**Background**

Furniture and panel plants glue, coat and stack large boards in cells that are full of dust and water-based glue mist. The arms in use there clog and need frequent cleaning. We need a floor-standing six-axis industrial robot arm that reaches across a full board and can be wiped down at the end of a shift.

**Goals**

- Reach 2,050 mm from the vertical axis to the wrist centre.
- Carry 12 kg, tool included, anywhere in that reach. The load's centre of gravity lies up to 100 mm ahead of the tool face and 100 mm off its axis.
- Sweep at least 300° about the vertical axis.
- Turn at 110°/s or more on the three axes that swing the arm, and at 250°/s or more on the three wrist axes.
- Repeat a position within ±0.1 mm.
- Hold its pose when power is cut.
- The forearm takes most of the knocks. It must come off without drawing cables out of the rest of the arm.

**Constraints**

- Protection to IP54. Motors, drive parts and leads must be shut away from the mist.
- The tool face follows ISO 9409-1-63-4-M6.
- The servo drives (200 V) stand in a separate cabinet, and the arm must unplug from it.
- Mass at most 270 kg, for the plants' hoists. The arm is moved between cells.
- 300 arms a year.
- Factory cost at most 12,000 euros, without the cabinet.

**Design reasoning**

**What full reach asks of the shoulder**

The worst rest load comes with the arm straight out and level. I allow 51 kg for the upper arm with its reducer parts, 18 for the elbow, 16 for the forearm and 4 for the wrist. About the shoulder axis that gives 9.81 × (12×2.13 + 4×1.95 + 16×1.5 + 18×0.9 + 51×0.33) ≈ 890 N m. The same sum about the elbow is about 300 N m. At the wrist, the load's centre lies 0.27 m from where the wrist axes meet. That is 32 N m, and 35 with the wrist's own weight.

**Plain serial arm or parallel link**

A parallel link would let the elbow drive sit at the shoulder. Its motor and reducer weigh 9.7 kg, so the saving is 9.7 × 9.81 × 0.875 = 83 N m, less than a tenth of the load. The price is a second bar with pivots out in the glue. A balancer would also relieve the shoulder, but a bought reducer rated at 1,078 N m carries the 890 unaided. I choose a plain serial arm.

The reach divides into 170 mm from the vertical axis to the shoulder, 875 to the elbow, and then 990 along the forearm with a 175 rise: 170 + 875 + √(990² + 175²) = 2,050 mm.

**Six drives, four motor sizes**

- J1: a 2 kW motor stands beside the axis and drives a hollow cycloidal reducer through a 22/74 gear pair, 124:1 in all. The hollow middle is needed for the cables. At full reach the arm has about 170 kg m², so the 2,450 N m peak brings it to 148°/s (2.58 rad/s) in 0.18 s.
- J2: the same motor sits on the axis with a solid 161:1 cycloidal reducer. It gives 1,078 N m against 890.
- J3: 1 kW and 164:1, 412 N m against 300.
- J4: 400 W, a 20/36 belt and a hollow 50:1 strain-wave set, 51 N m against 35.
- J5: 200 W, a 20/24 belt and 100:1, 52 N m against 35.
- J6: 200 W, a 20/24 belt, a mitre pair and 80:1, 29 N m against 12 × 9.81 × 0.1 = 12.

Cycloidal and strain-wave units are chosen for their small backlash, which the ±0.1 mm needs. Using one motor size for J1 and J2, and one for J5 and J6, serves the cost. Every motor has a spring-applied brake.

**Where the wrist motors go**

Motors at the elbow would need concentric shafts down the whole forearm. I put them in the fork, 730 and 610 mm from the elbow. They add only 1.2 × 9.81 × (0.73 + 0.61) = 16 N m there, and two belts under the side covers do the rest. J6's drive passes through the left pivot of the wrist, so moving J5 also turns the tool face by an 80th of its angle. The controller must take that out.

**A bearing for the forearm**

The J4 strain-wave set only drives. A crossed-roller ring of 80 × 120 × 16 mm carries the forearm. I estimate that it bears 2,060 N m, against 1,800 when J1 runs into its stop with the load at the tool face. The aluminium tube behind the fork, Ø110 with a Ø96 bore, has a section modulus of 54,900 mm³, so that crash bends it with 33 MPa.

**Iron below the elbow, aluminium above**

The base is cast iron; the turret and upper arm are ductile iron. The same upper arm in aluminium would sag about 2.3 times as far, by the ratio of the moduli. From the elbow on the castings are A356 aluminium. Iron with the same walls would weigh 2.7 times as much, and the shoulder has only 190 N m to spare.

At 300 a year, sand moulds win over metal dies, because the arm needs many different large castings and the cost target leaves little for tooling. Sand asks for draft and, on most machined faces, 3 mm of stock. The upper arm is a closed beam with 7 mm walls. A neck at each end joins its core to the hub's core, holds and vents it, lets the sand out, and is then plugged.

**Keeping mist out of the drives**

One cast aluminium dome with a 4.5 mm wall covers both large motors. It isn't round, so it can't be spun. The J3 motor's cover is round, and is spun from 1.5 mm sheet. Turned cones hide the reducer screws at shoulder and elbow. Flat covers and gaskets are laser-cut, brackets are cut and bent, and the collar, tube and shafts are turned. Gaskets and O-rings close the fixed joints. The turning ones rely on lip seals, sealed bearings or the bought reducers' own seals.

**Twelve cables through the joints**

Each motor has a power cable and an encoder cable. They run from two connectors on the base, round a free bend and up the middle of J1. There 170° is spread over at least 0.64 m, or 266° per metre; the cable allows 360.

Hollow reducers at J2 and J3 would hide the next two crossings, but they are larger and dearer. Instead the bundle loops behind the arm in closed conduit, and runs inside the upper arm between the loops. The four wrist cables part at plugs inside the elbow.

**Stops**

The controller brakes each axis before its end. Buffered stops back up J1, J2 and J3. J1's peak torque puts 2,450 / 0.171 = 14.3 kN on a Ø24 steel pin, 43 mm from its root: 14,300 × 43 / 1,357 = 450 MPa. A crash at full speed bends the pin, which is then changed.

**Building and servicing it**

The J1 reducer goes into the turret, and the turret on to the base, screwed from inside the base. Then come the J1 motor, the J2 reducer with its motor, the upper arm, the complete elbow, and the forearm already joined to its fork. The screws that hold the forearm lean 10° outward, so that a straight driver passes the fork. Cables, grease and covers follow. Motor brackets have slots for tensioning the belts. To take the forearm off, the fitter opens the elbow hatch, parts four plugs, loosens and slides back the ring that hides the forearm's screws, and undoes those twelve.

**Check against the brief**

- Reach: met, 2,050 mm.
- 12 kg at full reach: met on the estimated masses. J2 is the tightest, at 890 of 1,078 N m.
- Sweep: met, 340°.
- Speeds: met. The slowest swing axis is J2 at 130°/s, and the slowest wrist axes turn at 300°/s. J2's motor then runs at 3,490 of 3,500 rpm, and the J5 and J6 motors at their full 6,000. J6 drops from 375 to about 371°/s when J5 runs at full speed against it.
- Repeatability, IP54, and holding without power: to be tested.
- Motors and leads shut away: met as drawn, behind gasketed covers and in closed conduit; how tight these are is for the IP54 test. Drive parts: to be tested, because where J1, J2, J3 and J5 turn, only the reducers' own seals keep mist from the gears. The corrugated conduits are harder to wipe than the rest, and so are the open, ribbed recesses in the upper arm's hubs. That a shift's glue comes off them isn't shown: a wiping trial must settle it, and if it fails, they need smooth sleeves and covers.
- Forearm removal: met, by the plugs in the elbow. Only the forearm's own four cable ends slide out through the roll drive, one Ø14.5 plug at a time through a Ø22 bore.
- Tool face: met, with four M6 holes on a 63 mm circle, a Ø40 recess, a Ø80 rim and a 6 mm dowel hole.
- Unplugging from the cabinet: met, by the two connectors on the base.
- Mass: about 230 kg by estimate, to be weighed.
- Cost: not costed; the parts and the assembly must be priced against the 12,000 euros before release. Sand moulds, shared motors, solid J2 and J3 reducers and outside loops serve it.

Weak spots, the first two still open:

- The roll bearing has little left in a J1 crash, and less with the load 100 mm ahead of the tool face. That case has to be worked out; above 2,060 N m it takes a larger ring or a weaker stop pin.
- J4's ±180° over 0.5 m of cable is 360° per metre, exactly the cable's limit, and J4 has no hard stop. It needs a narrower range or more free cable, and a stop that saves the cables in a runaway; the model has none of these yet.
- The buffers don't absorb a runaway at full speed, and are changed after one.
- No line for the tool runs inside the arm. Hoses must be clamped outside, for which the elbow has four threaded bosses.

One hazard I don't accept, and here the design misses its need: in a runaway at full speed, the cast stops of J2 and J3 may break and not halt the loaded arm. At full reach the masses have 12×2.13² + 4×1.95² + 16×1.5² + 18×0.9² + 51×0.33² = 126 kg m² about the shoulder. At 130°/s (2.27 rad/s) that is 325 J, without the motor's rotor. The upper arm's lug yields at 70 kN, 0.155 m from the axis. Less the drive's peak torque and the weight, 70,000 × 0.155 − 2,695 − 890 = 7,265 N m is left to brake with. The stop would then have to give by 325 / 7,265 × 155 = 7 mm under its full force, which a casting can't be trusted to do. J3 brings about 124 J to a stop of cast aluminium.

Before the arm is released, each of the two needs a part that bends or crushes, as J1's pin does. Its force, its travel, the room for it and the strength of the castings behind it have to be worked out, and a crash test must prove it. The model that follows doesn't have it.

design.py (build123d, millimetres) builds the pieces and their assembly, and ends with product, the parts list, where each made piece names the folder of its shop programs. Its other words: bodies: what moves as one, the first standing still; joins: how the copies of a body hold; joints: a tree, each at 0 in the pose drawn; couples: gears, screws, belts and cables; cables: drawn only; order: each copy with the way it comes from, and how far; show: about six seconds of the product at work; stands: false if it is held, hung or bolted down; mounted: what a wall, door or bench holds; yearly: how many are made in a year; spec: the ratings, loads, sizes and flows of such a product; drives: what moves each axis; tools: tool points with their payload; unit: two parts of one bought reducer or screw. Part 1 of 5:

FILE: design.py
"""Six-axis industrial arm, enclosed version: 2,050 mm reach, 12 kg payload."""

import functools
import math
from bisect import bisect
from itertools import accumulate
from typing import NamedTuple

from build123d import *


# ---------------------------------------------------------------- axes
J2_X, J2_Z = 170, 465                 # shoulder axis, ahead of J1 and above the floor
UPPER_ARM = 875                       # J2 to J3
ELBOW_RISE = 175                      # J3 to the roll axis
FOREARM = 990                         # J3 to the wrist centre, along the roll axis
HAND = 150                            # wrist centre to the tool face
LEAN, PITCH = 15, 8

# ---------------------------------------------------------------- shop sizes
STOCK = 3                             # machining stock on castings
DRAFT = 1.2
PLAY = 0.04                           # comes off every pilot and spigot
TIGHT = 0.01                          # goes on every bearing journal (k5)
SLIP = 0.01                           # goes on every bearing seat (H7), so that the outer ring slides in by hand
RUN = 0.1                             # radial gap between the parts of a bought unit
LEAD = 0.5                            # lead-in chamfer
FLOAT = 0.2                           # end play behind a bearing that another one locates
NIP = 0.2                             # stays open beside a bearing's ring, so that the screws clamp the ring itself
RELIEF = 0.3                          # a spigot ends so far short of its seat's floor, and only its shoulder bears
EDGE_BREAK = 0.4                      # cut edges that a hand meets are broken by so much
GRIP, CABLE_GRIP = 0.6, 3             # go on a rubber plug, and on one that clamps cables or sits in a cored hole
SQUEEZE = 0.8                         # what is left of a rubber gasket's or an O-ring's thickness when it is fitted
PITCHES = {3: 0.5, 4: 0.7, 5: 0.8, 6: 1, 8: 1.25, 10: 1.5, 12: 1.75, 14: 1, 32: 1.5}
TAP_DRILLS = {3: 2.5, 4: 3.3, 5: 4.2, 6: 5, 8: 6.8, 10: 8.5, 12: 10.2, 14: 13, 32: 30.5}
CLEAR = {3: 3.4, 4: 4.5, 5: 5.5, 6: 6.6, 8: 9, 10: 11, 12: 13.5}
HEADS = {3: (5.5, 2.5), 4: (7, 3), 5: (8.5, 4), 6: (10, 5), 8: (13, 6), 10: (16, 8), 12: (18, 10)}  # ISO 4762: head, key
KEYS = {4: (8, 2.5, 1.8), 5: (16, 3, 2.3), 6: (25, 3.5, 2.8)}       # DIN 6885: length, depth in the shaft, depth in the hub
GAUGE = 6                             # the pin or blade that drops into both zero marks of an axis
POINT = 140                           # drill point
DOWEL_TRAVEL, DOWEL_PLAY = 1, 0.02    # a dowel's room in its slot: each way along it, and across it

PX, NX, PY, NY, PZ, NZ = (1, 0, 0), (-1, 0, 0), (0, 1, 0), (0, -1, 0), (0, 0, 1), (0, 0, -1)
O = (0, 0, 0)
ON_FLOOR = (Align.CENTER, Align.CENTER, Align.MIN)
CUT, KEEP = Mode.SUBTRACT, Mode.INTERSECT


# ================================================================ modelling helpers
def on(point, up):
    """The plane through a point whose normal is up."""
    return Plane(point, x_dir=PY if abs(up[0]) > 0.99 else Vector(PX) - Vector(up) * up[0], z_dir=up)


def at(point, up=PZ):
    return Location(on(point, up))


def along(point, way, length):
    return tuple(p + w * length for p, w in zip(point, way))


def polar(radius, degrees):
    return radius * math.cos(math.radians(degrees)), radius * math.sin(math.radians(degrees))


def circle_of(centre, up, diameter, count, start=0):
    """Evenly spaced points of a bolt circle."""
    return [tuple(on(centre, up).from_local_coords(polar(diameter / 2, start + 360 * k / count))) for k in range(count)]


def rod(point, up, d, length, draft=0):
    """A round boss standing on a point."""
    if draft:
        return Solid.make_cone(d / 2, d / 2 - length * math.tan(math.radians(draft)), length, on(point, up))
    return Solid.make_cylinder(d / 2, length, on(point, up))


def block(x0, x1, y0, y1, z0, z1):
    return Solid.make_box(x1 - x0, y1 - y0, z1 - z0, Plane((x0, y0, z0)))


def broken(profile):
    """The corners (d, z) of a turned section as (r, z); a third number chamfers that corner."""
    corners, out = [Vector(p[0] / 2, p[1]) for p in profile], []
    for k, (p, here) in enumerate(zip(profile, corners)):
        sides = [corners[k - 1], corners[(k + 1) % len(corners)]]
        out += [here + (s - here).normalized() * p[2] for s in sides] if len(p) > 2 else [here]
    return [(round(p.X, 4), round(p.Y, 4)) for p in out]


def turned(profile, point=O, up=PZ):
    """The solid of a turned section."""
    section = Face(Wire.make_polygon([(r, 0, z) for r, z in broken(profile)]))
    return Solid.revolve(section, 360, Axis.Z).transform_shape(on(point, up).reverse_transform)


def hull(circles, plane=Plane.XY):
    """The taut outline round circles (x, y, r), given anticlockwise."""
    pairs = list(zip(circles, circles[1:] + circles[:1]))
    normals = [math.degrees(math.atan2(b[1] - a[1], b[0] - a[0]) - math.acos((a[2] - b[2]) / math.dist(a[:2], b[:2]))) for a, b in pairs]
    spot = lambda c, angle: plane.from_local_coords(Vector(c[:2]) + Vector(polar(c[2], angle)))
    edges = []
    for k, (a, b) in enumerate(pairs):
        start, end = normals[k - 1], normals[k]
        edges.append(Edge.make_three_point_arc(spot(a, start), spot(a, start + (end - start) % 360 / 2), spot(a, end)))
        edges.append(Edge.make_line(spot(a, end), spot(b, end)))
    return Wire(edges)


def inset(circles, by):
    return [(x, y, r - by) for x, y, r in circles]


def spaced(rows, steps, count):
    """Rows at even steps, on curves that pass through the given ones and never overshoot them."""
    rates = [[(v - u) / h for u, v in zip(a, b)] for a, b, h in zip(rows, rows[1:], steps)]
    slopes = [rates[0], *([2 * p * q / (p + q) if p * q > 0 else 0 for p, q in zip(a, b)] for a, b in zip(rates, rates[1:])), rates[-1]]
    out = []
    for i in range(count):
        s, k = i * sum(steps) / (count - 1), 0
        while k < len(steps) - 1 and s > steps[k]:
            s, k = s - steps[k], k + 1
        t, h = s / steps[k], steps[k]
        out.append([(1 + 2 * t) * (1 - t) ** 2 * a + t * (1 - t) ** 2 * h * p + t * t * (3 - 2 * t) * b + t * t * (t - 1) * h * q
                    for a, b, p, q in zip(rows[k], rows[k + 1], slopes[k], slopes[k + 1])])
    return out


def pillow(rows, wall=0, across_y=True, count=10):
    """A smooth body through rows (level, circles), each a taut outline; with wall, the room inside it.
    The levels are y, with circles in x and z, or else z."""
    first, last = rows[0][0], rows[-1][0]
    shrink = 1 - wall / abs(last - first)
    flat = [[first + (level - first) * shrink, *(v for c in inset(circles, wall) for v in c)] for level, circles in rows]
    if len(flat) > 2:
        flat = spaced(flat, [math.hypot(b[0] - a[0], b[3] - a[3]) for a, b in zip(flat, flat[1:])], count)
    level = lambda v: Plane.XZ.offset(-v) if across_y else Plane.XY.offset(v)
    return Solid.make_loft([hull([tuple(r[k:k + 3]) for k in range(1, len(r), 3)], level(r[0])) for r in flat])


def section(x, y0, y1, z0, z1, n, mid):
    """The outline across X at x: y0 to y1 wide at height mid, z0 to z1 high; n = 2 is an ellipse, 6 nearly square."""
    y, half, edges = (y0 + y1) / 2, (y1 - y0) / 2, []
    for high in (z1 - mid, z0 - mid):
        lean = min(0.04 * abs(high), 0.6 * half) * min(1, n - 2)
        turns = [k * math.pi / 400 for k in range(401)]
        rise = [abs(math.sin(t)) ** (2 / n) if 0 < k < 400 else 0 for k, t in enumerate(turns)]
        fine = [Vector(x, y + (half - lean * r) * math.copysign(abs(math.cos(t)) ** (2 / n), math.cos(t)), mid + high * r) for t, r in zip(turns, rise)]
        run = [0, *accumulate((b - a).length for a, b in zip(fine, fine[1:]))]
        spots = [(bisect(run, s := run[-1] * k / 16) - 1, s) for k in range(1, 16)]
        points = [fine[0], *(fine[i] + (fine[i + 1] - fine[i]) * ((s - run[i]) / (run[i + 1] - run[i])) for i, s in spots), fine[-1]]
        ways = [Vector(0, -lean, way * high).normalized() * (run[-1] / 16) for way in (1, -1)]
        edges.append(Edge.make_spline(points, ways, parameters=list(range(17)), scale=False))
    return Wire(edges)


def beam(rows, mid, wall=0, count=22):
    """A smooth solid along X through rows (x, half width, z0, z1, n), widest at height mid; with wall, the room inside it."""
    rows = [(x, half - wall, z0 + wall, z1 - wall, n) for x, half, z0, z1, n in rows]
    rows = spaced(rows, [b[0] - a[0] for a, b in zip(rows, rows[1:])], count)
    return Solid.make_loft([section(x, -half, half, z0, z1, n, mid) for x, half, z0, z1, n in rows])


def pad(point, up, wide, long, high, radius=3, draft=3, brow=0):
    """A drafted rectangular boss with round corners; brow: the radius round its top."""
    corners = [(sx * (wide / 2 - radius), sy * (long / 2 - radius), radius) for sx, sy in ((1, -1), (1, 1), (-1, 1), (-1, -1))]
    shrunk = high * math.tan(math.radians(draft))
    top = [(x - shrunk * math.copysign(1, x), y - shrunk * math.copysign(1, y), r) for x, y, r in corners]
    boss = Solid.make_loft([hull(corners, on(point, up)), hull(top, on(along(point, up, high), up))], True)
    return boss.fillet(brow, boss.faces().sort_by(Axis(point, up))[-1].edges()) if brow else boss


# ---------------------------------------------------------------- machined features, shared with the programs
class Seat(NamedTuple):
    """A round, flat-bottomed cut from its mouth down; an island stays standing in it."""
    mouth: tuple
    up: tuple
    d: float
    depth: float
    lead: float = 0
    island: float = 0

    def solids(self):
        rim = [(self.d, -self.lead), (self.d + 2 * self.lead, 0)] if self.lead else [(self.d, 0)]
        return [turned([(self.island, -self.depth), (self.d, -self.depth), *rim, (self.island, 0)], self.mouth, self.up)]


class Flat(NamedTuple):
    """A rectangular milled face, with the cutter's radius in its corners."""
    floor: tuple
    up: tuple
    wide: float
    long: float
    stock: float
    radius: float = 9

    def solids(self):
        return [pad(self.floor, self.up, self.wide, self.long, self.stock, self.radius, 0)]


class Holes(NamedTuple):
    """Equal holes from their mouths down. kind: drill, ream, tap, or spot for a flat bottom; sink: a countersink's diameter."""
    mouths: list
    up: tuple
    d: float
    depth: float
    kind: str = "drill"
    through: bool = False
    sink: float = 0
    above: float = 0.5
    point: float = POINT

    @property
    def drill(self):
        return {"tap": TAP_DRILLS.get(self.d), "ream": round(self.d - 0.2, 1)}.get(self.kind, self.d)

    @property
    def drilled(self):
        """The depth of the drill's full diameter."""
        return self.depth + {"tap": 2 * PITCHES.get(self.d, 0), "ream": 1}.get(self.kind, 0)

    def solids(self):
        cone = self.drill / 2 / math.tan(math.radians(self.point / 2))
        if self.through or self.kind == "spot":
            bottom = [(0, -self.depth), (self.d, -self.depth)]
        elif self.kind == "drill":
            bottom = [(0, -self.depth - cone), (self.d, -self.depth)]
        else:
            bottom = [(0, -self.drilled - cone), (self.drill, -self.drilled), (self.drill, -self.depth), (self.d, -self.depth)]
        top = [(self.d, (self.d - self.sink) / 2), (self.sink, 0), (self.sink, self.above)] if self.sink else [(self.d, self.above)]
        return [turned([*bottom, *top, (0, self.above)], mouth, self.up) for mouth in self.mouths]


class Notch(NamedTuple):
    """A round-ended slot that runs out from its mouth: a zero mark, a keyway, or a dowel's slot."""
    mouth: tuple
    up: tuple
    out: tuple
    depth: float
    long: float = 5
    wide: float = GAUGE

    def solids(self):
        floor = Plane(along(self.mouth, self.up, -self.depth), x_dir=self.out, z_dir=self.up)
        return [Solid.extrude(Face(hull([(x, 0, self.wide / 2) for x in (0, self.long)], floor)), Vector(self.up) * self.depth)]


def dowel_slot(middle, up, d, turn=0, deep=0):
    """A blind slot for a dowel beside a pilot. It points at the pilot's axis, so that the dowel only sets the angle"""
    out = (*polar(1, turn), 0)
    return Notch(along(middle, out, -DOWEL_TRAVEL), up, out, deep or d + 1, 2 * DOWEL_TRAVEL, d + DOWEL_PLAY)


def radial(centre, radius, turns):
    """Points and outward directions round an axis that lies along y."""
    return [(along(centre, (c, 0, s), radius), (c, 0, s)) for c, s in (polar(1, t) for t in turns)]


def rim_notch(centre, up, radius, turn, depth):
    (mouth, out), = radial(centre, radius, [turn])
    return Notch(mouth, up, out, depth)


def faced(floor, up, d, stock=STOCK + 1, island=0):
    return Seat(along(floor, up, stock), up, d, stock, 0, island)


def tapped(mouths, up, d, depth, **more):
    return Holes(mouths, up, d, depth, "tap", **more)


def clearance(mouths, up, screw, depth, **more):
    return Holes(mouths, up, CLEAR[screw], depth, through=True, **more)


def machine(cuts):
    """Takes the machined features off the piece that is being built."""
    for cut in cuts.values():
        add(cut.solids(), mode=CUT)


def ring_groove(bore, cord, mouth, up=PZ):
    """The face groove of an O-ring."""
    return Seat(mouth, up, bore + 2 * cord, 0.78 * cord, island=bore - 0.8 * cord)


def side_groove(bore, z):
    """The groove (d, from, to) of an O-ring that seals in a bore."""
    return bore - 2 * SQUEEZE * SIDE_RING, z - SIDE_GROOVE / 2, z + SIDE_GROOVE / 2


def turned_piece(profile, cuts=None):
    with BuildPart() as piece:
        with BuildSketch(Plane.XZ):
            with BuildLine():
                Polyline(*broken(profile), close=True)
            make_face()
        revolve(axis=Axis.Z)
        machine(cuts or {})
    return piece.part


def tube(bore, outside, z0, z1):
    return [(bore, z0), (outside, z0), (outside, z1), (bore, z1)]


class Servo(NamedTuple):
    square: float
    flange: float
    pilot: float
    bolt_circle: float
    screw: int
    stator: float
    brake: float
    encoder: float
    shaft: float
    shaft_length: float
    shoulder: float
    key: int
    end_screw: int
    kg: float

    @property
    def length(self):
        return self.stator + self.brake + self.encoder

    def holes(self, centre, up):
        return circle_of(centre, up, self.bolt_circle, 4, 45)


SERVO_2KW = Servo(130, 12, 110, 145, 8, 100, 38, 30, 22, 45, 14, 6, 6, 9.0)
SERVO_1KW = Servo(80, 8, 70, 90, 6, 84, 30, 26, 19, 35, 5, 6, 5, 3.4)
SERVO_400W = Servo(60, 7, 50, 70, 4, 70, 27, 22, 14, 30, 5, 5, 0, 1.6)
SERVO_200W = Servo(60, 7, 50, 70, 4, 51, 27, 22, 14, 30, 5, 5, 0, 1.2)
LARGE_MOTOR_RING, J3_MOTOR_RING = (118, 2), (74, 1.5)                   # O-rings under the motors' plain flanges, in grooves of the castings
SOCKET = 14                           # height of a motor's plugs
FLAT = 1                              # depth of the flats that set screws bear on

# J1: hollow cycloidal reducer 100C
J1_OUT_Z, J1_CASE_Z = 160, 232        # faces on the base and on the turret
J1_OUT_PILOT, J1_CASE_PILOT, J1_FLANGE = 176, 199, 22
J1_OUT_BOLTS, J1_CASE_BOLTS, J1_WHEEL_BOLTS = (142, 9), (233, 12), (104, 6)
J1_DOWEL = -71
J1_RATIO, GEAR_MODULE, PINION_TEETH, WHEEL_TEETH, BACKLASH = 36.75, 2, 22, 74, 0.1
J1_MOTOR_ANGLE, J1_MOTOR_Z, WHEEL_Z = 75, 302, 258
J1_MOTOR = (*polar(GEAR_MODULE * (PINION_TEETH + WHEEL_TEETH) / 2, J1_MOTOR_ANGLE), J1_MOTOR_Z)
# J2: cycloidal reducer 110E; distances from the plane of J1, toward the upper arm
J2_CASE, J2_OUT, J2_FLANGE, J2_RATIO = 62, 108, 23, 161
J2_CASE_PILOT, J2_OUT_PILOT, J2_CASE_BOLTS = 208, 200, (228, 16)
J2_SPOKES, J2_INNER_BOLTS, J2_OUTER_BOLTS = 60, (132, 3), (174, 3)
FLOOR_TURNS = (40, 80)                # two more screws stand between each two spokes of a hub
J2_LUG_TURN, J3_LUG_TURN = -6, 198    # where the upper arm carries its stop lugs
J2_MOTOR_Y = 14
# J3: cycloidal reducer 42N
J3_CASE, J3_OUT, J3_FLANGE, J3_RATIO = 70, 115, 20, 164
J3_CASE_PILOT, J3_OUT_PILOT, J3_CASE_BOLTS = 131, 122, (146, 16)
J3_RIB_BOLTS = (104, 3)
J3_MOTOR_Y = -26
# J4: hollow strain-wave set, size 25, which only drives; along the roll axis from J3
J4_CASE, J4_OUT, J4_FLANGE, J4_RATIO = 163, 187, 13, 50
J4_CASE_PILOT, J4_CASE_D, J4_CASE_BOLTS, J4_OUT_PILOT, J4_OUT_BOLTS, J4_HUB = 86, 110, (101, 16), 55, (67, 12), 38
NOSE_END = J4_CASE + J4_FLANGE
# A crossed-roller ring 80 x 120 x 16 carries the forearm. It bears 2060 N m, against 205 at rest, 1020 with J1 and J3 at their peak torques
# and 1800 when J1 crashes into its stop; that puts 9 kN on a collar screw (preload 14) and 3.5 on a screw of the mount (preload 6)
ROLL_BORE, ROLL_D, ROLL_WIDE, ROLL_SHOULDERS, ROLL_OUTER_BOLTS = 80, 120, 16, (91, 111), (128, 16, 11.25)
SPACER_SUNK = 3
# J5: strain-wave unit, size 20, 45 long over the cover that holds its input bearing; from the middle of the fork
J5_CASE, J5_OUT, J5_BACK, J5_FLANGE, J5_RATIO = 44, 22, 67, 9, 100
J5_CASE_PILOT, J5_OUT_PILOT, J5_CASE_BOLTS, J5_OUT_BOLTS = 72, 58, (81, 8), (38, 8)     # the first of the output's eight holes takes the dowel
# J6: strain-wave unit, size 17; from the wrist centre
J6_BACK, J6_CASE, J6_OUT, J6_FLANGE, J6_RATIO = 94, 102, 125, 10, 80
J6_CASE_PILOT, J6_OUT_PILOT, J6_CASE_BOLTS, J6_OUT_BOLTS = 79, 16, (71, 6), (27, 6)
J6_BORE, J6_HUB_END, J6_GREASE_R, J6_DOWEL_TURN = 10, 111, 20, 30
J6_DOWEL = (*polar(18, J6_DOWEL_TURN), J6_OUT)
# 5M belts, 9 wide
BELT_PITCH, BELT_WIDE, BELT_BACK = 5, 9, 1.6
MOTOR_TEETH, WRIST_TEETH, ROLL_TEETH = 20, 24, 36
TEETH_WIDE, PULLEY_FLANGE = 10, 1.5
GROOVE_DEEP, GROOVE_ROOT, GROOVE_FLARE, GROOVE_TIP = 2.2, 1.6, 6, 0.5       # HTD 5M groove: depth, root radius, lean of its flanks, tip radius
END_WASHER, END_RECESS = (4.3, 15, 1.2), (16, 3)                            # a shaft's end screw clamps a hub against its shoulder
BELT_OFFSET = 19.5                    # from a motor's face to the teeth of its pulley
J4_MOTOR = (100, -4, 124.2)           # belt 245-5M, tight in the middle of the bracket's slots
WRIST_MOTOR_Y = 48
J5_MOTOR_X, J6_MOTOR_X = FOREARM - 260, FOREARM - 380   # belts 630-5M and 870-5M
GLAND, GLAND_BORE, GLAND_HIGH, GLAND_BEND, GLAND_REACH = 32, 26, 38, 35, 53       # M32 x 1.5 harness glands, straight and bent
CONDUIT_D = 31                        # corrugated conduit NW 26, whose bore is the glands'
SIDE_RING, SIDE_GROOVE = 1.5, 2.15     # cord of an O-ring that seals radially, and the width of its groove

ARM = Pos(J2_X, 0, J2_Z) * Rot(0, -90 - LEAN, 0) * Rot(90, 0, 0)        # x along the arm, z outward
ELBOW = Pos((ARM * Pos(UPPER_ARM, 0, 0)).position) * Rot(0, -PITCH, 0)
FORE = ELBOW * Pos(0, 0, ELBOW_RISE)
WRIST = FORE * Pos(FOREARM, 0, 0)


# ================================================================ base
FOOT_LONG, FOOT_WIDE, FOOT_HIGH, FOOT_CORNER, FOOT_BLEND = 410, 344, 24, 25, 12
BASE_TOP, BASE_STEP = 230, 222
BASE_FLARE = [(199, FOOT_HIGH), (184, 34), (172, 54), (158, 90), (146, 140), (140.5, 185), (138, BASE_STEP)]      # r, z
BOX_BACK, BOX_WIDE, BOX_HIGH = -243, 146, 177
BOX_ROOM = (120, 14, 166)             # width, floor, ceiling
SOLE_CORE, SHELF_CORE, SKIRT_CORE = 290, 48, 246                                            # cored openings
SHELF_UNDER = 140
BRACKET_Y, BRACKET_BOLTS_X, BRACKET_BOLT_Z = 170, (30, 58), 12
PLATE_BOLTS = [(y, z) for y in (-65.5, 65.5) for z in (20, 90, 160)]
STOP_X, STOP_Z, STOP_SIZE, STOP_BOLTS = -172, 174, (38, 50, 36), (20, 32)                   # the J1 stop block stands in a slot
ANCHORS, JACKS = (176, 141), (188, 100)
SLEEVE_D, SLEEVE_BOLTS, WEEP_HOLE = 55, (70, 3), (143, 0, 170.5)
FLOOR_RECESS, FLOOR_D, FLOOR_BOLTS = 9, 320, (306, 6, 30)                                   # cover in the sole
EARTH_STUD = (-54, 0, SHELF_UNDER)
CLAMP_TURN, CLAMP_BOLTS = 56, (54, 76)                                                      # the harness clamp's bracket hangs under the shelf: angle, radii of its screws
GREASE_WAY, GREASE_Z, GREASE_FROM, GREASE_TO = (*polar(1, 100), 0), 150, 144, 34            # through the shelf, to the foot of the J1 reducer
GREASE_MOUTH = along((0, 0, GREASE_Z), GREASE_WAY, GREASE_FROM)
corners_of = lambda x, y, z: [(sx * x, sy * y, z) for sx in (1, -1) for sy in (1, -1)]
grid = lambda x, y, size, z: [(x + sx * size[0] / 2, y + sy * size[1] / 2, z) for sx in (1, -1) for sy in (1, -1)]
BASE_CUTS = {
    "sole": Flat((-20, 0, 0), NZ, 480, 366, STOCK + 1),
    "sole relief": Flat((FOOT_LONG / 2 - 12, 0, 3), NZ, 50, 168, 3),                                          # between the front pads
    "cover recess": Seat(O, NZ, FLOOR_D + 2, FLOOR_RECESS),
    "cover screws": tapped(circle_of((0, 0, FLOOR_RECESS), NZ, *FLOOR_BOLTS), NZ, 5, 10),
    "sleeve face": faced((0, 0, SHELF_UNDER), NZ, 184),
    "sleeve mouth": Seat((0, 0, SHELF_UNDER), NZ, SLEEVE_D, 4, 2 * LEAD),
    "sleeve screws": tapped(circle_of((0, 0, SHELF_UNDER), NZ, *SLEEVE_BOLTS), NZ, 5, 10),
    "earth stud": tapped([EARTH_STUD], NZ, 5, 10),
    "clamp screws": tapped([(*polar(r, CLAMP_TURN), SHELF_UNDER) for r in CLAMP_BOLTS], NZ, 6, 12),
    "rim": faced((0, 0, BASE_TOP), PZ, 284),
    "skirt bore": Seat((0, 0, BASE_TOP), PZ, 253, 34, LEAD),
    "shelf": faced((0, 0, J1_OUT_Z + 4), PZ, 216),                                                            # wider than the J1 case, which turns over it
    "carrier seat": Seat((0, 0, J1_OUT_Z + 4), PZ, J1_OUT_PILOT, 4, LEAD),
    "sleeve bore": Seat((0, 0, J1_OUT_Z), PZ, SLEEVE_D, J1_OUT_Z - SHELF_UNDER + 1),
    "carrier screws": clearance(circle_of((0, 0, J1_OUT_Z), PZ, *J1_OUT_BOLTS), PZ, 12, J1_OUT_Z - SHELF_UNDER + 1),
    "dowel slot": dowel_slot((J1_DOWEL, 0, J1_OUT_Z), PZ, 10),
    "jacking screws": tapped(corners_of(*JACKS, FOOT_HIGH), PZ, 10, FOOT_HIGH + STOCK + 1, through=True),
    "jack recesses": Holes(corners_of(*JACKS, -STOCK), NZ, 16, STOCK + 5, point=118),
    "anchor seats": Holes(corners_of(*ANCHORS, FOOT_HIGH), PZ, 36, 1.5, "spot"),
    "anchors": Holes(corners_of(*ANCHORS, 0), NZ, 18, FOOT_HIGH + 1, through=True),                        # M16 anchors
    "floor dowels": Holes([(x, 156, 0) for x in (-138, 138)], NZ, 12, FOOT_HIGH + 1, "ream", True),
    "stop seat": Flat((STOP_X, 0, STOP_Z), PZ, STOP_SIZE[0] + 12, STOP_SIZE[1] + 0.1, 9, 6),
    "stop screws": tapped(grid(STOP_X, 0, STOP_BOLTS, STOP_Z), PZ, 8, 15),
    "zero mark": Notch((132, 0, BASE_TOP), PZ, PX, 5),
    "plate face": Flat((BOX_BACK, 0, 88), NX, 170, 204, STOCK + 2),
    "plate screws": tapped([(BOX_BACK, y, z) for y, z in PLATE_BOLTS], NX, 5, 10),
    **{f"{side} bracket face": Flat((0, s * BRACKET_Y, 28), (0, s, 0), 400, 80, 6) for side, s in (("right", -1), ("left", 1))},
    **{f"{side} bracket screws": tapped([(e * x, s * BRACKET_Y, BRACKET_BOLT_Z) for e in (1, -1) for x in BRACKET_BOLTS_X], (0, s, 0), 10, 15)
       for side, s in (("right", -1), ("left", 1))},
    "earth screws": tapped([(x, -76.4, 66) for x in (-214, -198)], NY, 5, 8),
    "weep hole": Holes([WEEP_HOLE], PX, 8, 30, above=2, point=118),                                           # drains the gap round the turret, outside the seals
    "weep mouth": Holes([WEEP_HOLE], PX, 15, 0.5, above=2, point=118),
    "grease riser": Holes([along((0, 0, J1_OUT_Z), GREASE_WAY, GREASE_TO + 1)], PZ, 6, J1_OUT_Z - GREASE_Z),
    "grease way": Holes([GREASE_MOUTH], GREASE_WAY, TAP_DRILLS[12], GREASE_FROM - GREASE_TO, above=3, point=118),
    "grease inlet": tapped([GREASE_MOUTH], GREASE_WAY, 12, 15, above=3),
}


@functools.cache
def base_outside():
    slope = math.tan(math.radians(DRAFT))
    with BuildPart() as body:
        with BuildSketch(Plane.XZ):
            with BuildLine():
                Spline(*BASE_FLARE)
                Polyline(BASE_FLARE[-1], (133, BASE_STEP + 1), (132, BASE_TOP + STOCK), (0, BASE_TOP + STOCK), (0, FOOT_HIGH), BASE_FLARE[0])
            make_face()
        revolve(axis=Axis.Z)
        add(pad((0, 0, -STOCK), PZ, 500, FOOT_WIDE, 260, draft=DRAFT), mode=KEEP)
        with BuildSketch(Plane.XY.offset(-STOCK)) as foot:
            Rectangle(FOOT_LONG, FOOT_WIDE)
            chamfer(foot.vertices(), FOOT_CORNER)
            fillet(foot.vertices(), FOOT_BLEND)
        extrude(amount=FOOT_HIGH + STOCK, taper=DRAFT)
        back = BOX_BACK - STOCK - 0.5
        add(pad(((back - 80) / 2, 0, -STOCK), PZ, -80 - back, BOX_WIDE + 4, BOX_HIGH + STOCK, 4, 1))
        fillet(body.edges(Select.NEW).filter_by(lambda edge: edge.center().Z > 0), 8)
        add(pad((-218, 0, BOX_HIGH - 1), PZ, 41, 46, 32, brow=2))                           # backing of the J1 stop
        add(pad((STOP_X, 0, BOX_HIGH - 1), PZ, 44, 80, 6))                                  # shoulders of its slot
        add(pad((-206, -70, -STOCK), PZ, 30, 15, 76, 2, 1))                                 # earth pad
        add(pad((137, 0, 150), PZ, 14, 13, 71, 2, 1))                                       # pad under the zero mark
    return body.part


@functools.cache
def base_room():
    wide, floor, ceiling = BOX_ROOM
    under, over = SHELF_UNDER - STOCK, J1_OUT_Z + 4 + STOCK
    with BuildPart() as room:
        add(turned([(0, -STOCK), (SOLE_CORE, -STOCK), (SOLE_CORE, 25), (316, 32), (314, 50), (292, 90), (272, under, 10),
                    (SHELF_CORE, under, 3), (SHELF_CORE, over, 3), (SKIRT_CORE, over, 6), (SKIRT_CORE, BASE_TOP + STOCK), (0, BASE_TOP + STOCK)]))
        add(pad((BOX_BACK - 6, 0, (floor + ceiling) / 2), PX, wide, ceiling - floor, 50, 10, 0))
        add(pad((BOX_BACK, 0, 120), PX, wide - 4, 64, 88, 10, 0))
        add(pad((BOX_BACK, 0, (floor + 128) / 2), PX, wide, 128 - floor, 130, 10, 0))
    return room.part


def make_base():
    with BuildPart() as base:
        add(base_outside())
        add(base_room(), mode=CUT)
        machine(BASE_CUTS)
    return base.part


# ================================================================ turret and shoulder dome
# The fin's outline runs round three circles: shoulder ring, rear shoulder, heel.
FIN_FACE, FIN_BACK, J2_ROOM_Y, DECK_Z, SHELF_Z = -J2_CASE, 12, -12.5, 288, 301
FIN_NEAR = [(FIN_FACE + 2, [(J2_X, J2_Z, 133), (-14, 388, 70), (2, 300, 134)]),
            (0, [(J2_X, J2_Z, 136), (-10, 420, 85), (0, 300, 138)])]
DOME_ROWS = [FIN_NEAR[1],
             (95, [(J2_X, J2_Z, 128), (-4, 420, 80), (8, 308, 126)]),
             (170, [(J2_X, J2_Z, 113), (12, 420, 68), (26, 328, 104)]),
             (215, [(J2_X, J2_Z, 94), (62, 436, 48), (72, 378, 66)]),
             (238, [(J2_X, J2_Z, 69), (108, 450, 34), (114, 420, 42)]),
             (246, [(J2_X, J2_Z, 44), (134, 456, 22), (138, 440, 26)])]
DOME_WALL, DOME_FOAM, DOME_GAP = 4.5, 5, 3                                                  # foam takes up the unmachined face of the fin
SHELF_FOAM, SHELF_GAP = 6, 4
NECK_CORE, HUMP_CORE, J2_ROOM_D = 192, 50, 200                                             # cast openings
TURRET_CHIN = [(0, J1_CASE_Z - STOCK), (264, J1_CASE_Z - STOCK), (270, 244), (288, 258), (330, 272), (444, 290), (700, 370), (700, 620), (0, 620)]
SWOOSH = [(FIN_FACE + 2, 300), (-75, 268), (-108, 248), (-140, 235)]                        # y, z
HUMP_D, HUMP_BORE, HARNESS_EXIT = 104, 80, (12, -16, 556)
DOME_BOLTS, DOME_PIN = [(96, 567), (-44, 488), (-122, 326)], (6.5, 10, 10, 4)              # x, z; bore, diameter, length and seat of the hollow pins
DOME_POST, POST_LONG = (J2_X + 80, J2_MOTOR_Y, J2_Z), 200
STOP_PIN_AT, STOP_PIN_D, STOP_SHANK_D, STOP_PIN_SEAT, EYE_BOSS = (171, 0, 248), 24, 26, 38, (272, -12, 566)
J2_STOP_R, J2_BACK_STOP = 155, 168    # where the arm's buffers run, and the angle at which the rear one lands
REAR_BOSS, LUG_HOLE = (-110, -12, 424), (108, -92, 300)
TOOLING_HOLES = [(x, y, SHELF_Z - 2) for x, y in ((-58, 130), (116, 112))]                  # under the dome
LEAD_CLIPS = [((-77, FIN_BACK, 398), 0), ((43, FIN_BACK, 479), 37)]                         # clips of the J1 and J2 leads: screw, and lean from upright
J2_AXIS = lambda y: (J2_X, y, J2_Z)
TURRET_CUTS = {
    "underside": faced((0, 0, J1_CASE_Z), NZ, 284),
    "case seat": Seat((0, 0, J1_CASE_Z), NZ, J1_CASE_PILOT, 14, LEAD),
    "bearing face": faced((0, 0, 278), NZ, 100),
    "bearing seat": Seat((0, 0, 278), NZ, 85 + SLIP, 10.5, LEAD),                                             # 0.5 deeper than the bearing, which the gear locates
    "bearing relief": Seat((0, 0, 288.5), NZ, 79, 1.5),
    "seal seat": Seat((0, 0, 290), NZ, 72, 8, LEAD),
    "sleeve hole": Seat((0, 0, 298), NZ, 58, 9),
    "case screws": tapped(circle_of((0, 0, J1_CASE_Z), NZ, *J1_CASE_BOLTS), NZ, 10, 16),
    "stop pin face": faced(STOP_PIN_AT, NZ, 64),
    "stop pin seat": Seat(STOP_PIN_AT, NZ, STOP_SHANK_D, STOP_PIN_SEAT, LEAD),
    "stop pin": tapped([along(STOP_PIN_AT, PZ, STOP_PIN_SEAT)], NZ, 12, 20),
    "J1 motor face": Flat(along(J1_MOTOR, PY, 2), PZ, 144, 136, 6, 6),
    "J1 motor seat": Seat(J1_MOTOR, PZ, SERVO_2KW.pilot, 7, LEAD),
    "J1 motor groove": ring_groove(*LARGE_MOTOR_RING, J1_MOTOR),
    "pinion hole": Seat(along(J1_MOTOR, NZ, 7), PZ, 54, 20),
    "J1 motor screws": tapped(SERVO_2KW.holes(J1_MOTOR, PZ), PZ, 8, 15),
    "ring face": faced(J2_AXIS(FIN_FACE), NY, 280, STOCK + 0.5),
    "J2 case seat": Seat(J2_AXIS(FIN_FACE), NY, J2_CASE_PILOT, 36, LEAD),
    "J2 case screws": tapped(circle_of(J2_AXIS(FIN_FACE), NY, *J2_CASE_BOLTS), NY, 8, 20),
    "J2 motor face": faced(J2_AXIS(J2_MOTOR_Y), PY, 186),
    "J2 motor bore": Seat(J2_AXIS(J2_ROOM_Y), NY, SERVO_2KW.pilot, J2_MOTOR_Y + STOCK + 1 - J2_ROOM_Y),
    "J2 motor seat": Seat(J2_AXIS(J2_MOTOR_Y), PY, SERVO_2KW.pilot, 7, LEAD),
    "J2 motor groove": ring_groove(*LARGE_MOTOR_RING, J2_AXIS(J2_MOTOR_Y), PY),
    "dome post": tapped([DOME_POST], PY, 6, 12),
    "J2 motor screws": tapped(SERVO_2KW.holes(J2_AXIS(J2_MOTOR_Y), PY), PY, 8, 15),
    "dome pins": Holes([(x, FIN_BACK, z) for x, z in DOME_BOLTS], PY, DOME_PIN[1], DOME_PIN[3], "spot"),
    "dome screws": tapped([(x, FIN_BACK - DOME_PIN[3], z) for x, z in DOME_BOLTS], PY, 6, 11),
    "clip screws": tapped([screw for screw, _ in LEAD_CLIPS], PY, 5, 9),
    "J1 zero mark": Notch((132, 0, J1_CASE_Z), NZ, PX, 5),
    "J2 zero mark": rim_notch(J2_AXIS(FIN_FACE), NY, 135, 90 + J2_LUG_TURN, 6),
    "harness exit": Holes([HARNESS_EXIT], PZ, TAP_DRILLS[GLAND], 90, through=True),
    "gland": tapped([HARNESS_EXIT], PZ, GLAND, 14),
    "exit face": faced(HARNESS_EXIT, PZ, 76),
    "eye face": faced(EYE_BOSS, PZ, 36, 10),
    "lifting eye": tapped([EYE_BOSS], PZ, 12, 21),
    "J1 grease plugs": tapped([(-40, -68, DECK_Z), (-20, -76, DECK_Z)], PZ, 8, 11, through=True, above=1),
    "J2 grease inlet": tapped([(J2_X, J2_MOTOR_Y, J2_Z - 80)], PY, 8, 28, through=True),
    "tooling holes": Holes(TOOLING_HOLES, PZ, TAP_DRILLS[10], 56, through=True, above=1),
    "tooling plugs": tapped(TOOLING_HOLES, PZ, 10, 13, above=1),
    "stop lug face": Holes([LUG_HOLE], NY, 18, 1.5, "spot"),
    "stop lug hole": Holes([LUG_HOLE], NY, 8.5, 12),
}


def shelf_plane(lift=0):
    """The top of the shelf that the dome stands on; it falls away from the fin by the draft."""
    return Plane((0, FIN_BACK, SHELF_Z + lift), x_dir=PX, z_dir=(0, *polar(1, 90 - DRAFT)))


def above(plane):
    return Solid.make_box(900, 900, 500, Plane(plane.from_local_coords((-450, -450, 0)), plane.x_dir, plane.z_dir))


@functools.cache
def dome_skin():
    return pillow(DOME_ROWS, count=14)


@functools.cache
def turret_outside():
    floor = J1_CASE_Z - STOCK
    over_deck = above(Plane((0, 0, DECK_Z + 1.4), x_dir=PX, z_dir=(0, *polar(1, 90 + DRAFT))))
    with BuildPart() as pocket:
        rim = inset(FIN_NEAR[0][1], 13)
        add(pillow([(-70, rim), (-2, inset(rim, 7))]))
        add(over_deck, mode=KEEP)
        add(rod(J2_AXIS(0), NY, 272, 80, 2), mode=CUT)
        add(pad((202, 0, 340), NY, 240, 280, 80, 3, 2), mode=CUT)
        add(rod((0, 0, 280), PZ, HUMP_D, 300), mode=CUT)
        fillet(pocket.edges() - pocket.faces().sort_by(Axis.Y)[0].edges(), 5)
    with BuildPart() as neck:
        add(turned([(0, floor), (268, floor), (272, 300), (0, 300)]))
        with BuildSketch(Plane.YZ):
            with BuildLine():
                Spline(*SWOOSH)
                Polyline(SWOOSH[-1], (SWOOSH[-1][0], 320), (SWOOSH[0][0], 320), SWOOSH[0])
            make_face()
        extrude(amount=150, both=True, mode=CUT)
        add(rod((0, 0, floor), PZ, 250, 70) - over_deck)
    with BuildPart() as body:
        add(dome_skin())
        add(pillow(FIN_NEAR))
        add(neck.part)
        add(turned(TURRET_CHIN), mode=KEEP)
        add([pad((STOP_PIN_AT[0] - 8, 0, 276), up, 58, 62, 24, 8) for up in (NY, PY)])      # boss of the J1 stop pin
        add(above(shelf_plane()) & block(-200, 400, FIN_BACK, 300, 200, 700), mode=CUT)
        x, y, top = REAR_BOSS
        add(pillow([(z, [(x, y, 16), (x, 0, 16.3)]) for z in (top - 100, top + 1)], across_y=False) & pad((x, 0, top - 60), NY, 60, 120, 40, 3, 2))
        add(pocket.part, mode=CUT)
        add(rod(J2_AXIS(0), NY, 274, J2_CASE + STOCK, 1.8))                                 # shoulder ring
        add(rod(J2_AXIS(0), PY, 180, J2_MOTOR_Y + STOCK, 3))
        add(pad((J1_MOTOR[0], 0, 297.5), PY, 138, 20, 159, draft=1))                        # J1 motor pad
        for (x, y, top), radius, foot in ((HARNESS_EXIT, 24, 470), (EYE_BOSS, 17, 490)):    # upright bosses that run out to the parting
            add(pillow([(z, [(x, y, radius), (x, 0, radius + 0.3)]) for z in (foot, top + STOCK - 1)], across_y=False)
                & block(x - 30, x + 30, -60, FIN_BACK - 0.5, 0, 700))
        add(pad((118, -55, 301), NY, 66, 46, 37, 7, brow=4))                                # J2 forward stop
        add(pad((146, -55, 311), NY, 32, 25, 36, 4, brow=2))
        rear = at(J2_AXIS(0), NY) * Rot(0, 0, J2_BACK_STOP)
        add([pad((J2_STOP_R - 8, 35, 30), PZ, 50, 34, 29, 5).moved(rear), pad((J2_STOP_R + 1, 35, 58), PZ, 30, 30, 34, 4, 2, 2).moved(rear)])
        add(rod((-8, 0, 366), NY, 22, HUMP_D / 2 + 2, 5))
        add(turned([(0, 0), (J2_ROOM_D, 0), (J2_ROOM_D + 3, 53), (0, 53)], J2_AXIS(J2_ROOM_Y), NY), mode=CUT)  # room for the J2 reducer
    return body.part


@functools.cache
def turret_room():
    floor, roof = J1_CASE_Z - STOCK, 279
    with BuildPart() as room:
        add(turned([(0, floor), (NECK_CORE, floor), (NECK_CORE, 247), (168, 254), (168, roof, 3), (96, roof), (94, 278 - STOCK),
                    (HUMP_CORE, 278 - STOCK), (HUMP_CORE, J1_MOTOR_Z + STOCK), (HUMP_BORE, J1_MOTOR_Z + STOCK), (HUMP_BORE, 480, 18), (0, 480)]))
        add(rod((*J1_MOTOR[:2], 244), PZ, 56, roof - 244))
        add(pad((0, 0, 392.5), PY, HUMP_BORE - 4, 175, 45, 16, 0))
    return room.part


def make_turret():
    with BuildPart() as turret:
        add(turret_outside())
        add(turret_room(), mode=CUT)
        machine(TURRET_CUTS)
    return turret.part


DOME_RIM, DOME_SEAT = FIN_BACK + DOME_GAP, FIN_BACK + DOME_GAP + 9
DOME_CUTS = {
    "rim": Flat((84, DOME_RIM, 450), NY, 470, 326, STOCK + 1),
    "screw seats": Holes([(x, DOME_SEAT + 2, z) for x, z in DOME_BOLTS], PY, 16, 2, "spot"),
    "screws": clearance([(x, DOME_RIM, z) for x, z in DOME_BOLTS], NY, 6, 13),
    "pins": Holes([(x, DOME_RIM, z) for x, z in DOME_BOLTS], NY, DOME_PIN[1] + 0.4, DOME_PIN[2] - DOME_PIN[3] - DOME_GAP, "spot"),
    "post seat": Holes([along(DOME_POST, PY, POST_LONG - 2)], NY, 20, 2, "spot", above=5),
    "post head": Holes([along(DOME_POST, PY, POST_LONG + 22)], PY, 13, 15, "spot"),
    "post screw": clearance([along(DOME_POST, PY, POST_LONG + 7)], PY, 6, 8),
}


@functools.cache
def dome_outside():
    with BuildPart() as dome:
        add(dome_skin())
        add([rod((x, DOME_SEAT + 2, z), PY, 19, 220, -DRAFT) for x, z in DOME_BOLTS], mode=CUT)
        add(above(shelf_plane(SHELF_GAP)) & block(-200, 400, DOME_RIM - STOCK, 300, 200, 700), mode=KEEP)
    return dome.part


@functools.cache
def dome_room():
    with BuildPart() as room:
        add(pillow(DOME_ROWS, DOME_WALL, count=14))
        add([rod((x, -1, z), PY, 30, 220, -DRAFT) for x, z in DOME_BOLTS], mode=CUT)
        add(rod(along(DOME_POST, PY, POST_LONG - 2), PY, 19, 40, -10), mode=CUT)
    return room.part


def make_shelf_seal():
    """A foam strip under the dome's lower edge, at its free thickness."""
    with BuildPart() as strip:
        add(pillow(DOME_ROWS, 0.5, count=14))
        add(pillow(DOME_ROWS, DOME_WALL - 0.5, count=14), mode=CUT)
        add(above(shelf_plane((SHELF_GAP - SHELF_FOAM) / 2)) & block(-200, 400, DOME_RIM + 1, 300, 200, 700), mode=KEEP)
        add(above(shelf_plane((SHELF_GAP + SHELF_FOAM) / 2)), mode=CUT)
    return strip.part


def make_shoulder_dome():
    with BuildPart() as dome:
        add(dome_outside())
        add(dome_room(), mode=CUT)
        machine(DOME_CUTS)
    return dome.part


# ================================================================ upper arm
ARM_PARTING, ARM_WALL = 170, 7
J2_HUB_D, J3_HUB_D, HUB_RIM = 226, 150, 4
ARM_ROWS = [(0, 111, 143, 200, 7), (60, 101, 143, 211, 6.5), (130, 85, 142, 220, 6), (220, 68, 140, 226, 5.5), (330, 56, 137, 229, 5),
            (450, 51, 135, 229, 5), (600, 51, 133, 225, 5), (720, 57, 132, 218, 5.5), (810, 66, 132, 206, 6), (UPPER_ARM, 73, 132, 196, 7)]
ARM_FACE = [(-120, 180), (0, 199), (130, 221), (450, 234), (720, 219), (UPPER_ARM, 195), (960, 180)]   # x, z of the bowed outer face
FLUTE_MID = 245                       # the shallow flute along the outer face is the bottom of an elliptic body
ARM_FLUTE = [(x, half, floor, FLUTE_MID + 20, 2) for x, half, floor in
             ((10, 170, 205), (70, 150, 208), (130, 117, 214), (220, 82, 220), (330, 63, 223), (450, 58, 224), (600, 62, 222), (700, 70, 222))]
J2_FLOOR, J3_FLOOR = 128, 135
HUB_RECESSES = [[(J2_FLOOR, [(0, 0, 97), (42, 0, 58)]), (240, [(0, 0, 106), (76, 0, 64)])],
                [(J3_FLOOR, [(UPPER_ARM, 0, 62), (UPPER_ARM - 48, 0, 32)]), (240, [(UPPER_ARM, 0, 69), (UPPER_ARM - 88, 0, 38)])]]
J2_BOSS_TOP, J3_BOSS_TOP = 176, 186
ARM_PADS_X, ARM_PAD_TOP = (180, 712), 229
ARM_BELLY_Z = (141, 132)              # the inner face under each pad
ARM_PORTS_X = (225, 415, 600)         # core openings in the inner face: a gland, the hand hole, a gland
ARM_PORT_Z, HAND_HOLE = 131, 60
ARM_PORT_CORES, ARM_PORT_BOSSES = (26, 54, 26), (52, 76, 52)
# A neck at each end joins the beam's core to the hub's, whose print holds it down; it vents the core, lets the sand out, and is plugged
ARM_HOLLOW = (172, 738)
NECK_D, NECK_MOUTH_D, NECK_PLUG = 36, 42, 12
ARM_NECKS = [((150, -36, 185), NX, 90), ((748, -26, 178), PX, 82)]                          # the step that its plug stops on, the way to the hub, and how far
CLIP_SEAT, ARM_EARTH = (ARM_PORTS_X[1], 21, 205), (ARM_PORTS_X[1] + 5, -21, 205)            # bosses inside, opposite the hand hole
# The controller brakes an axis before its stop; the buffers catch it when it is jogged past or its brake is lifted, and are changed after a crash.
# The lugs flare into the arm: J2's yields at 70 kN, four times what the drive's peak torque puts on it
J3_STOP_R, STOP_HALF = 104, 13
ARM_STOPS = {"J2": (0, J2_LUG_TURN, J2_STOP_R, 30, 70), "J3": (UPPER_ARM, J3_LUG_TURN, J3_STOP_R, 26, 75)}   # lugs on the inner face: axis, angle, radius, length, tip
LUG_FLARES = {"J2": [(0, 15), (26, 16), (50, 20), (65, 28), (78, 44)], "J3": [(0, 15), (26, 16), (42, 18), (54, 22), (64, 27)]}   # height over the tip, half width
BUFFER_SEATS = {f"{joint} {side}": (along((x + polar(r, turn)[0], polar(r, turn)[1], tip + 11), up, STOP_HALF), up)
                for joint, (x, turn, r, _, tip) in ARM_STOPS.items() for side, up in (("first", (*polar(1, turn - 90), 0)), ("second", (*polar(1, turn + 90), 0)))}
J2_DOWEL, J3_DOWEL = 70, -40
# Grease goes in beside the motor, through the reducer, and out at the middle of the hub; the outlets' flush plugs are painted over
J2_OUTLET, J3_OUTLET = (0, 0, 158), (UPPER_ARM, 0, J3_BOSS_TOP - 8)
hub_holes = lambda x, z, bolts, start: circle_of((x, 0, z), PZ, *bolts, start)
floor_holes = lambda x, z, bolts, start: [p for turn in FLOOR_TURNS for p in hub_holes(x, z, bolts, start + turn)]
PAD_HOLES = [(x, y, ARM_PAD_TOP) for x in ARM_PADS_X for y in (-12, 12)]
BELLY_HOLES = [(x, y, ARM_BELLY_Z[ARM_PADS_X.index(x)]) for x, y, _ in PAD_HOLES]
ARM_CUTS = {
    "tooling holes": Holes(PAD_HOLES, PZ, 5, 26, through=True),
    "inner tooling holes": Holes(BELLY_HOLES, NZ, 5, 10, through=True, above=2),
    "clamp screws": tapped(PAD_HOLES, PZ, 6, 24, through=True),
    "tooling plugs": tapped(BELLY_HOLES, NZ, 6, 10, through=True, above=2),
    **{f"{joint} zero mark": Notch(along((x, 0, tip), (*polar(1, turn), 0), r - 19), NZ, (*polar(1, turn), 0), 4, 38) for joint, (x, turn, r, _, tip) in ARM_STOPS.items()},
    "J2 rim": faced((0, 0, J2_OUT - 4), NZ, 228),
    "J2 seat": Seat((0, 0, J2_OUT - 4), NZ, J2_OUT_PILOT, 4, LEAD),
    "J2 dowel slot": dowel_slot((J2_DOWEL, 0, J2_OUT), NZ, 10),
    "J3 rim": faced((UPPER_ARM, 0, J3_OUT - 4), NZ, 150),
    "J3 seat": Seat((UPPER_ARM, 0, J3_OUT - 4), NZ, J3_OUT_PILOT, 4, LEAD),
    "J3 dowel slot": dowel_slot((UPPER_ARM + J3_DOWEL, 0, J3_OUT), NZ, 8),
    **{f"port face {k + 1}": faced((x, 0, ARM_PORT_Z), NZ, d + 2, 3) for k, (x, d) in enumerate(zip(ARM_PORTS_X, ARM_PORT_BOSSES))},
    "hand hole": Seat((ARM_PORTS_X[1], 0, ARM_PORT_Z), NZ, HAND_HOLE, 22, LEAD),
    "inner seats": Holes([along(p, NZ, 2) for p in (CLIP_SEAT, ARM_EARTH)], NZ, 16, 2, "spot"),
    "clip screw": tapped([CLIP_SEAT], NZ, 5, 10),
    "earth stud": tapped([ARM_EARTH], NZ, 5, 10),
    "glands": tapped([(x, 0, ARM_PORT_Z) for x in ARM_PORTS_X[::2]], NZ, GLAND, 22, through=True),

    **{f"{name} buffer face": Flat(seat, up, 48, 26, 4, 3) for name, (seat, up) in BUFFER_SEATS.items()},
    **{f"{name} buffer screws": tapped([seat], up, 6, 2 * STOP_HALF + 1, through=True) for name, (seat, up) in BUFFER_SEATS.items() if "first" in name},
    "J2 inner heads": Holes(hub_holes(0, J2_BOSS_TOP, J2_INNER_BOLTS, J2_SPOKES), PZ, 19, 13, "spot"),
    "J2 inner screws": clearance(hub_holes(0, J2_BOSS_TOP - 13, J2_INNER_BOLTS, J2_SPOKES), PZ, 12, 56),
    "J2 outer heads": Holes(hub_holes(0, J2_BOSS_TOP, J2_OUTER_BOLTS, J2_SPOKES), PZ, 17, 18, "spot"),
    "J2 outer screws": clearance(hub_holes(0, J2_BOSS_TOP - 18, J2_OUTER_BOLTS, J2_SPOKES), PZ, 10, 51),
    "J2 floor heads": Holes(floor_holes(0, J2_FLOOR, J2_OUTER_BOLTS, J2_SPOKES), PZ, 17, 10, "spot"),         # flush and painted over
    "J2 floor screws": clearance(floor_holes(0, J2_FLOOR - 10, J2_OUTER_BOLTS, J2_SPOKES), PZ, 10, 11),
    "J3 rib heads": Holes(hub_holes(UPPER_ARM, J3_BOSS_TOP, J3_RIB_BOLTS, 0), PZ, 17, 16, "spot", above=6),
    "J3 rib screws": clearance(hub_holes(UPPER_ARM, J3_BOSS_TOP - 16, J3_RIB_BOLTS, 0), PZ, 10, 56),
    "J3 floor heads": Holes(floor_holes(UPPER_ARM, J3_FLOOR, J3_RIB_BOLTS, 0), PZ, 17, 10, "spot"),           # flush and painted over
    "J3 floor screws": clearance(floor_holes(UPPER_ARM, J3_FLOOR - 10, J3_RIB_BOLTS, 0), PZ, 10, 11),
    "J2 grease way": Holes([J2_OUTLET], PZ, TAP_DRILLS[8], J2_OUTLET[2] - J2_OUT + 1, through=True),
    "J3 grease way": Holes([J3_OUTLET], PZ, TAP_DRILLS[8], J3_OUTLET[2] - J3_OUT + 1, through=True),
    "grease outlets": tapped([J2_OUTLET, J3_OUTLET], PZ, 8, 12),
    "gate flat": Flat((2 - J2_HUB_D / 2, 0, ARM_PARTING), NX, 60, 80, 6),
    "hub clamp screws": tapped([(103, y, 163) for y in (-20, 20)], PZ, 6, 10),
}


def spoke(x, degrees, radius, width, floor, top):
    """A drafted rib from a hub's centre outward."""
    tip = polar(radius, degrees)
    ends = lambda r: [(x, 0, r), (x + tip[0], tip[1], r)]
    return pillow([(floor - 2, ends(width / 2 + 2)), (top, ends(width / 2))], across_y=False)


def stop_lug(long, flare, corner=4):
    """A lug with its tip on z = 0, which widens along y toward its root."""
    outline = lambda x, y: [(sx * (x - corner), sy * (y - corner), corner) for sx, sy in ((1, -1), (1, 1), (-1, 1), (-1, -1))]
    return pillow([(z, outline(long / 2 + z * math.tan(math.radians(DRAFT)), half)) for z, half in flare], across_y=False, count=9)


@functools.cache
def arm_outside():
    with BuildPart() as hubs:
        for x, d, face, neck in ((0, J2_HUB_D, J2_OUT, 215), (UPPER_ARM, J3_HUB_D, J3_OUT, 137)):
            step = face + (36 if x == 0 else 18)
            add(turned([(0, face - 4 - STOCK), (neck - 2, face - 4 - STOCK), (neck, step - 2), (d - 2, step + 2), (d, ARM_PARTING), (d - 4, 240), (0, 240)], (x, 0, 0)))
        with BuildSketch(Plane.XZ.offset(-J2_HUB_D)):
            with BuildLine():
                Spline(*ARM_FACE)
                Polyline(ARM_FACE[-1], (ARM_FACE[-1][0], 260), (ARM_FACE[0][0], 260), ARM_FACE[0])
            make_face()
        extrude(amount=2 * J2_HUB_D, mode=CUT)
        fillet([edge for hub in hubs.solids() for edge in hub.faces().sort_by(Axis.Z)[-1].edges()], HUB_RIM)
    with BuildPart() as body:
        add(beam(ARM_ROWS, ARM_PARTING))
        add(hubs.part)
        add(beam(ARM_FLUTE, FLUTE_MID), mode=CUT)
        for x in ARM_PADS_X:
            add(pad((x, 0, ARM_PAD_TOP - 16), PZ, 22, 46, 16, 4, 5))
            fillet(body.edges(Select.NEW), 3)
        add([rod((x, 0, 146), NZ, d, 146 - ARM_PORT_Z + 2.5, 5) for x, d in zip(ARM_PORTS_X, ARM_PORT_BOSSES)])
        for joint, (x, turn, radius, long, tip) in ARM_STOPS.items():
            add(stop_lug(long, LUG_FLARES[joint]).moved(Pos(x, 0, tip) * Rot(0, 0, turn) * Pos(radius, 0, 0)))
    return body.part


@functools.cache
def arm_room():
    """The beam's hollow, the spoked recess of each hub, and the necks that join them."""
    with BuildPart() as recesses:
        add([pillow(rows, across_y=False) for rows in HUB_RECESSES])
        for k in range(3):
            turn = J2_SPOKES + 120 * k
            add(spoke(0, turn, 60, 12, J2_FLOOR, 157), mode=CUT)
            inner, outer = polar(J2_INNER_BOLTS[0] / 2, turn), polar(104, turn)
            add(pillow([(J2_FLOOR - 2, [(*inner, 15.5), (*outer, 14.5)]), (J2_BOSS_TOP, [(*inner, 13.5), (*outer, 12.5)])], across_y=False), mode=CUT)
            add(spoke(UPPER_ARM, 120 * k, 50, 8, J3_FLOOR, J3_OUTLET[2]), mode=CUT)
            inner, outer = (Vector(UPPER_ARM, 0) + Vector(polar(r, 120 * k)) for r in (J3_RIB_BOLTS[0] / 2, 70))
            add(pillow([(J3_FLOOR - 2, [(inner.X, inner.Y, 14), (outer.X, outer.Y, 14)]), (J3_BOSS_TOP, [(inner.X, inner.Y, 12), (outer.X, outer.Y, 12)])],
                       across_y=False), mode=CUT)
        for (x, y, top), floor, d in ((J2_OUTLET, J2_FLOOR, 36), (J3_OUTLET, J3_FLOOR, 22)):
            add(rod((x, y, floor - 2), PZ, d, top - floor + 2, 3), mode=CUT)
        add(pad((115, 0, J2_FLOOR - 2), PZ, 44, 62, 37, 8), mode=CUT)
        # Past the hub's neck the J3 floor steps up, and keeps a full wall over the beam's inner face
        add(turned([(126, J3_FLOOR - 2), (180, J3_FLOOR - 2), (180, J3_FLOOR + 4), (130, J3_FLOOR + 4)], (UPPER_ARM, 0, 0)), mode=CUT)
    with BuildPart() as room:
        add(beam(ARM_ROWS, ARM_PARTING, ARM_WALL))
        add(Pos(0, 0, -ARM_WALL) * beam(ARM_FLUTE, FLUTE_MID), mode=CUT)
        add(block(*ARM_HOLLOW, -120, 120, 100, 260), mode=KEEP)
        add([rod(along(p, NZ, 2), PZ, 15, 22, -8) for p in (CLIP_SEAT, ARM_EARTH)], mode=CUT)
        add([turned([(0, -30), (NECK_D, -30), (NECK_D, 0), (NECK_MOUTH_D, 0), (NECK_MOUTH_D, long), (0, long)], step, way) for step, way, long in ARM_NECKS])
        add([rod((x, 0, 160), NZ, d, 36) for x, d in zip(ARM_PORTS_X, ARM_PORT_CORES)])
        add(recesses.part)
    return room.part


def make_upper_arm():
    with BuildPart() as arm:
        add(arm_outside())
        add(arm_room(), mode=CUT)
        machine(ARM_CUTS)
    return arm.part


# ================================================================ elbow housing
# Its outline runs round four circles: throat, brow, crown, nape.
ELBOW_WALL, RING_D, NOSE_D, ELBOW_SIDE = 6, 184, 146, 65
ELBOW_MID = (0, [(100, 110, 44), (112, 190, 51), (62, 170, 71), (-8, 62, 80)])
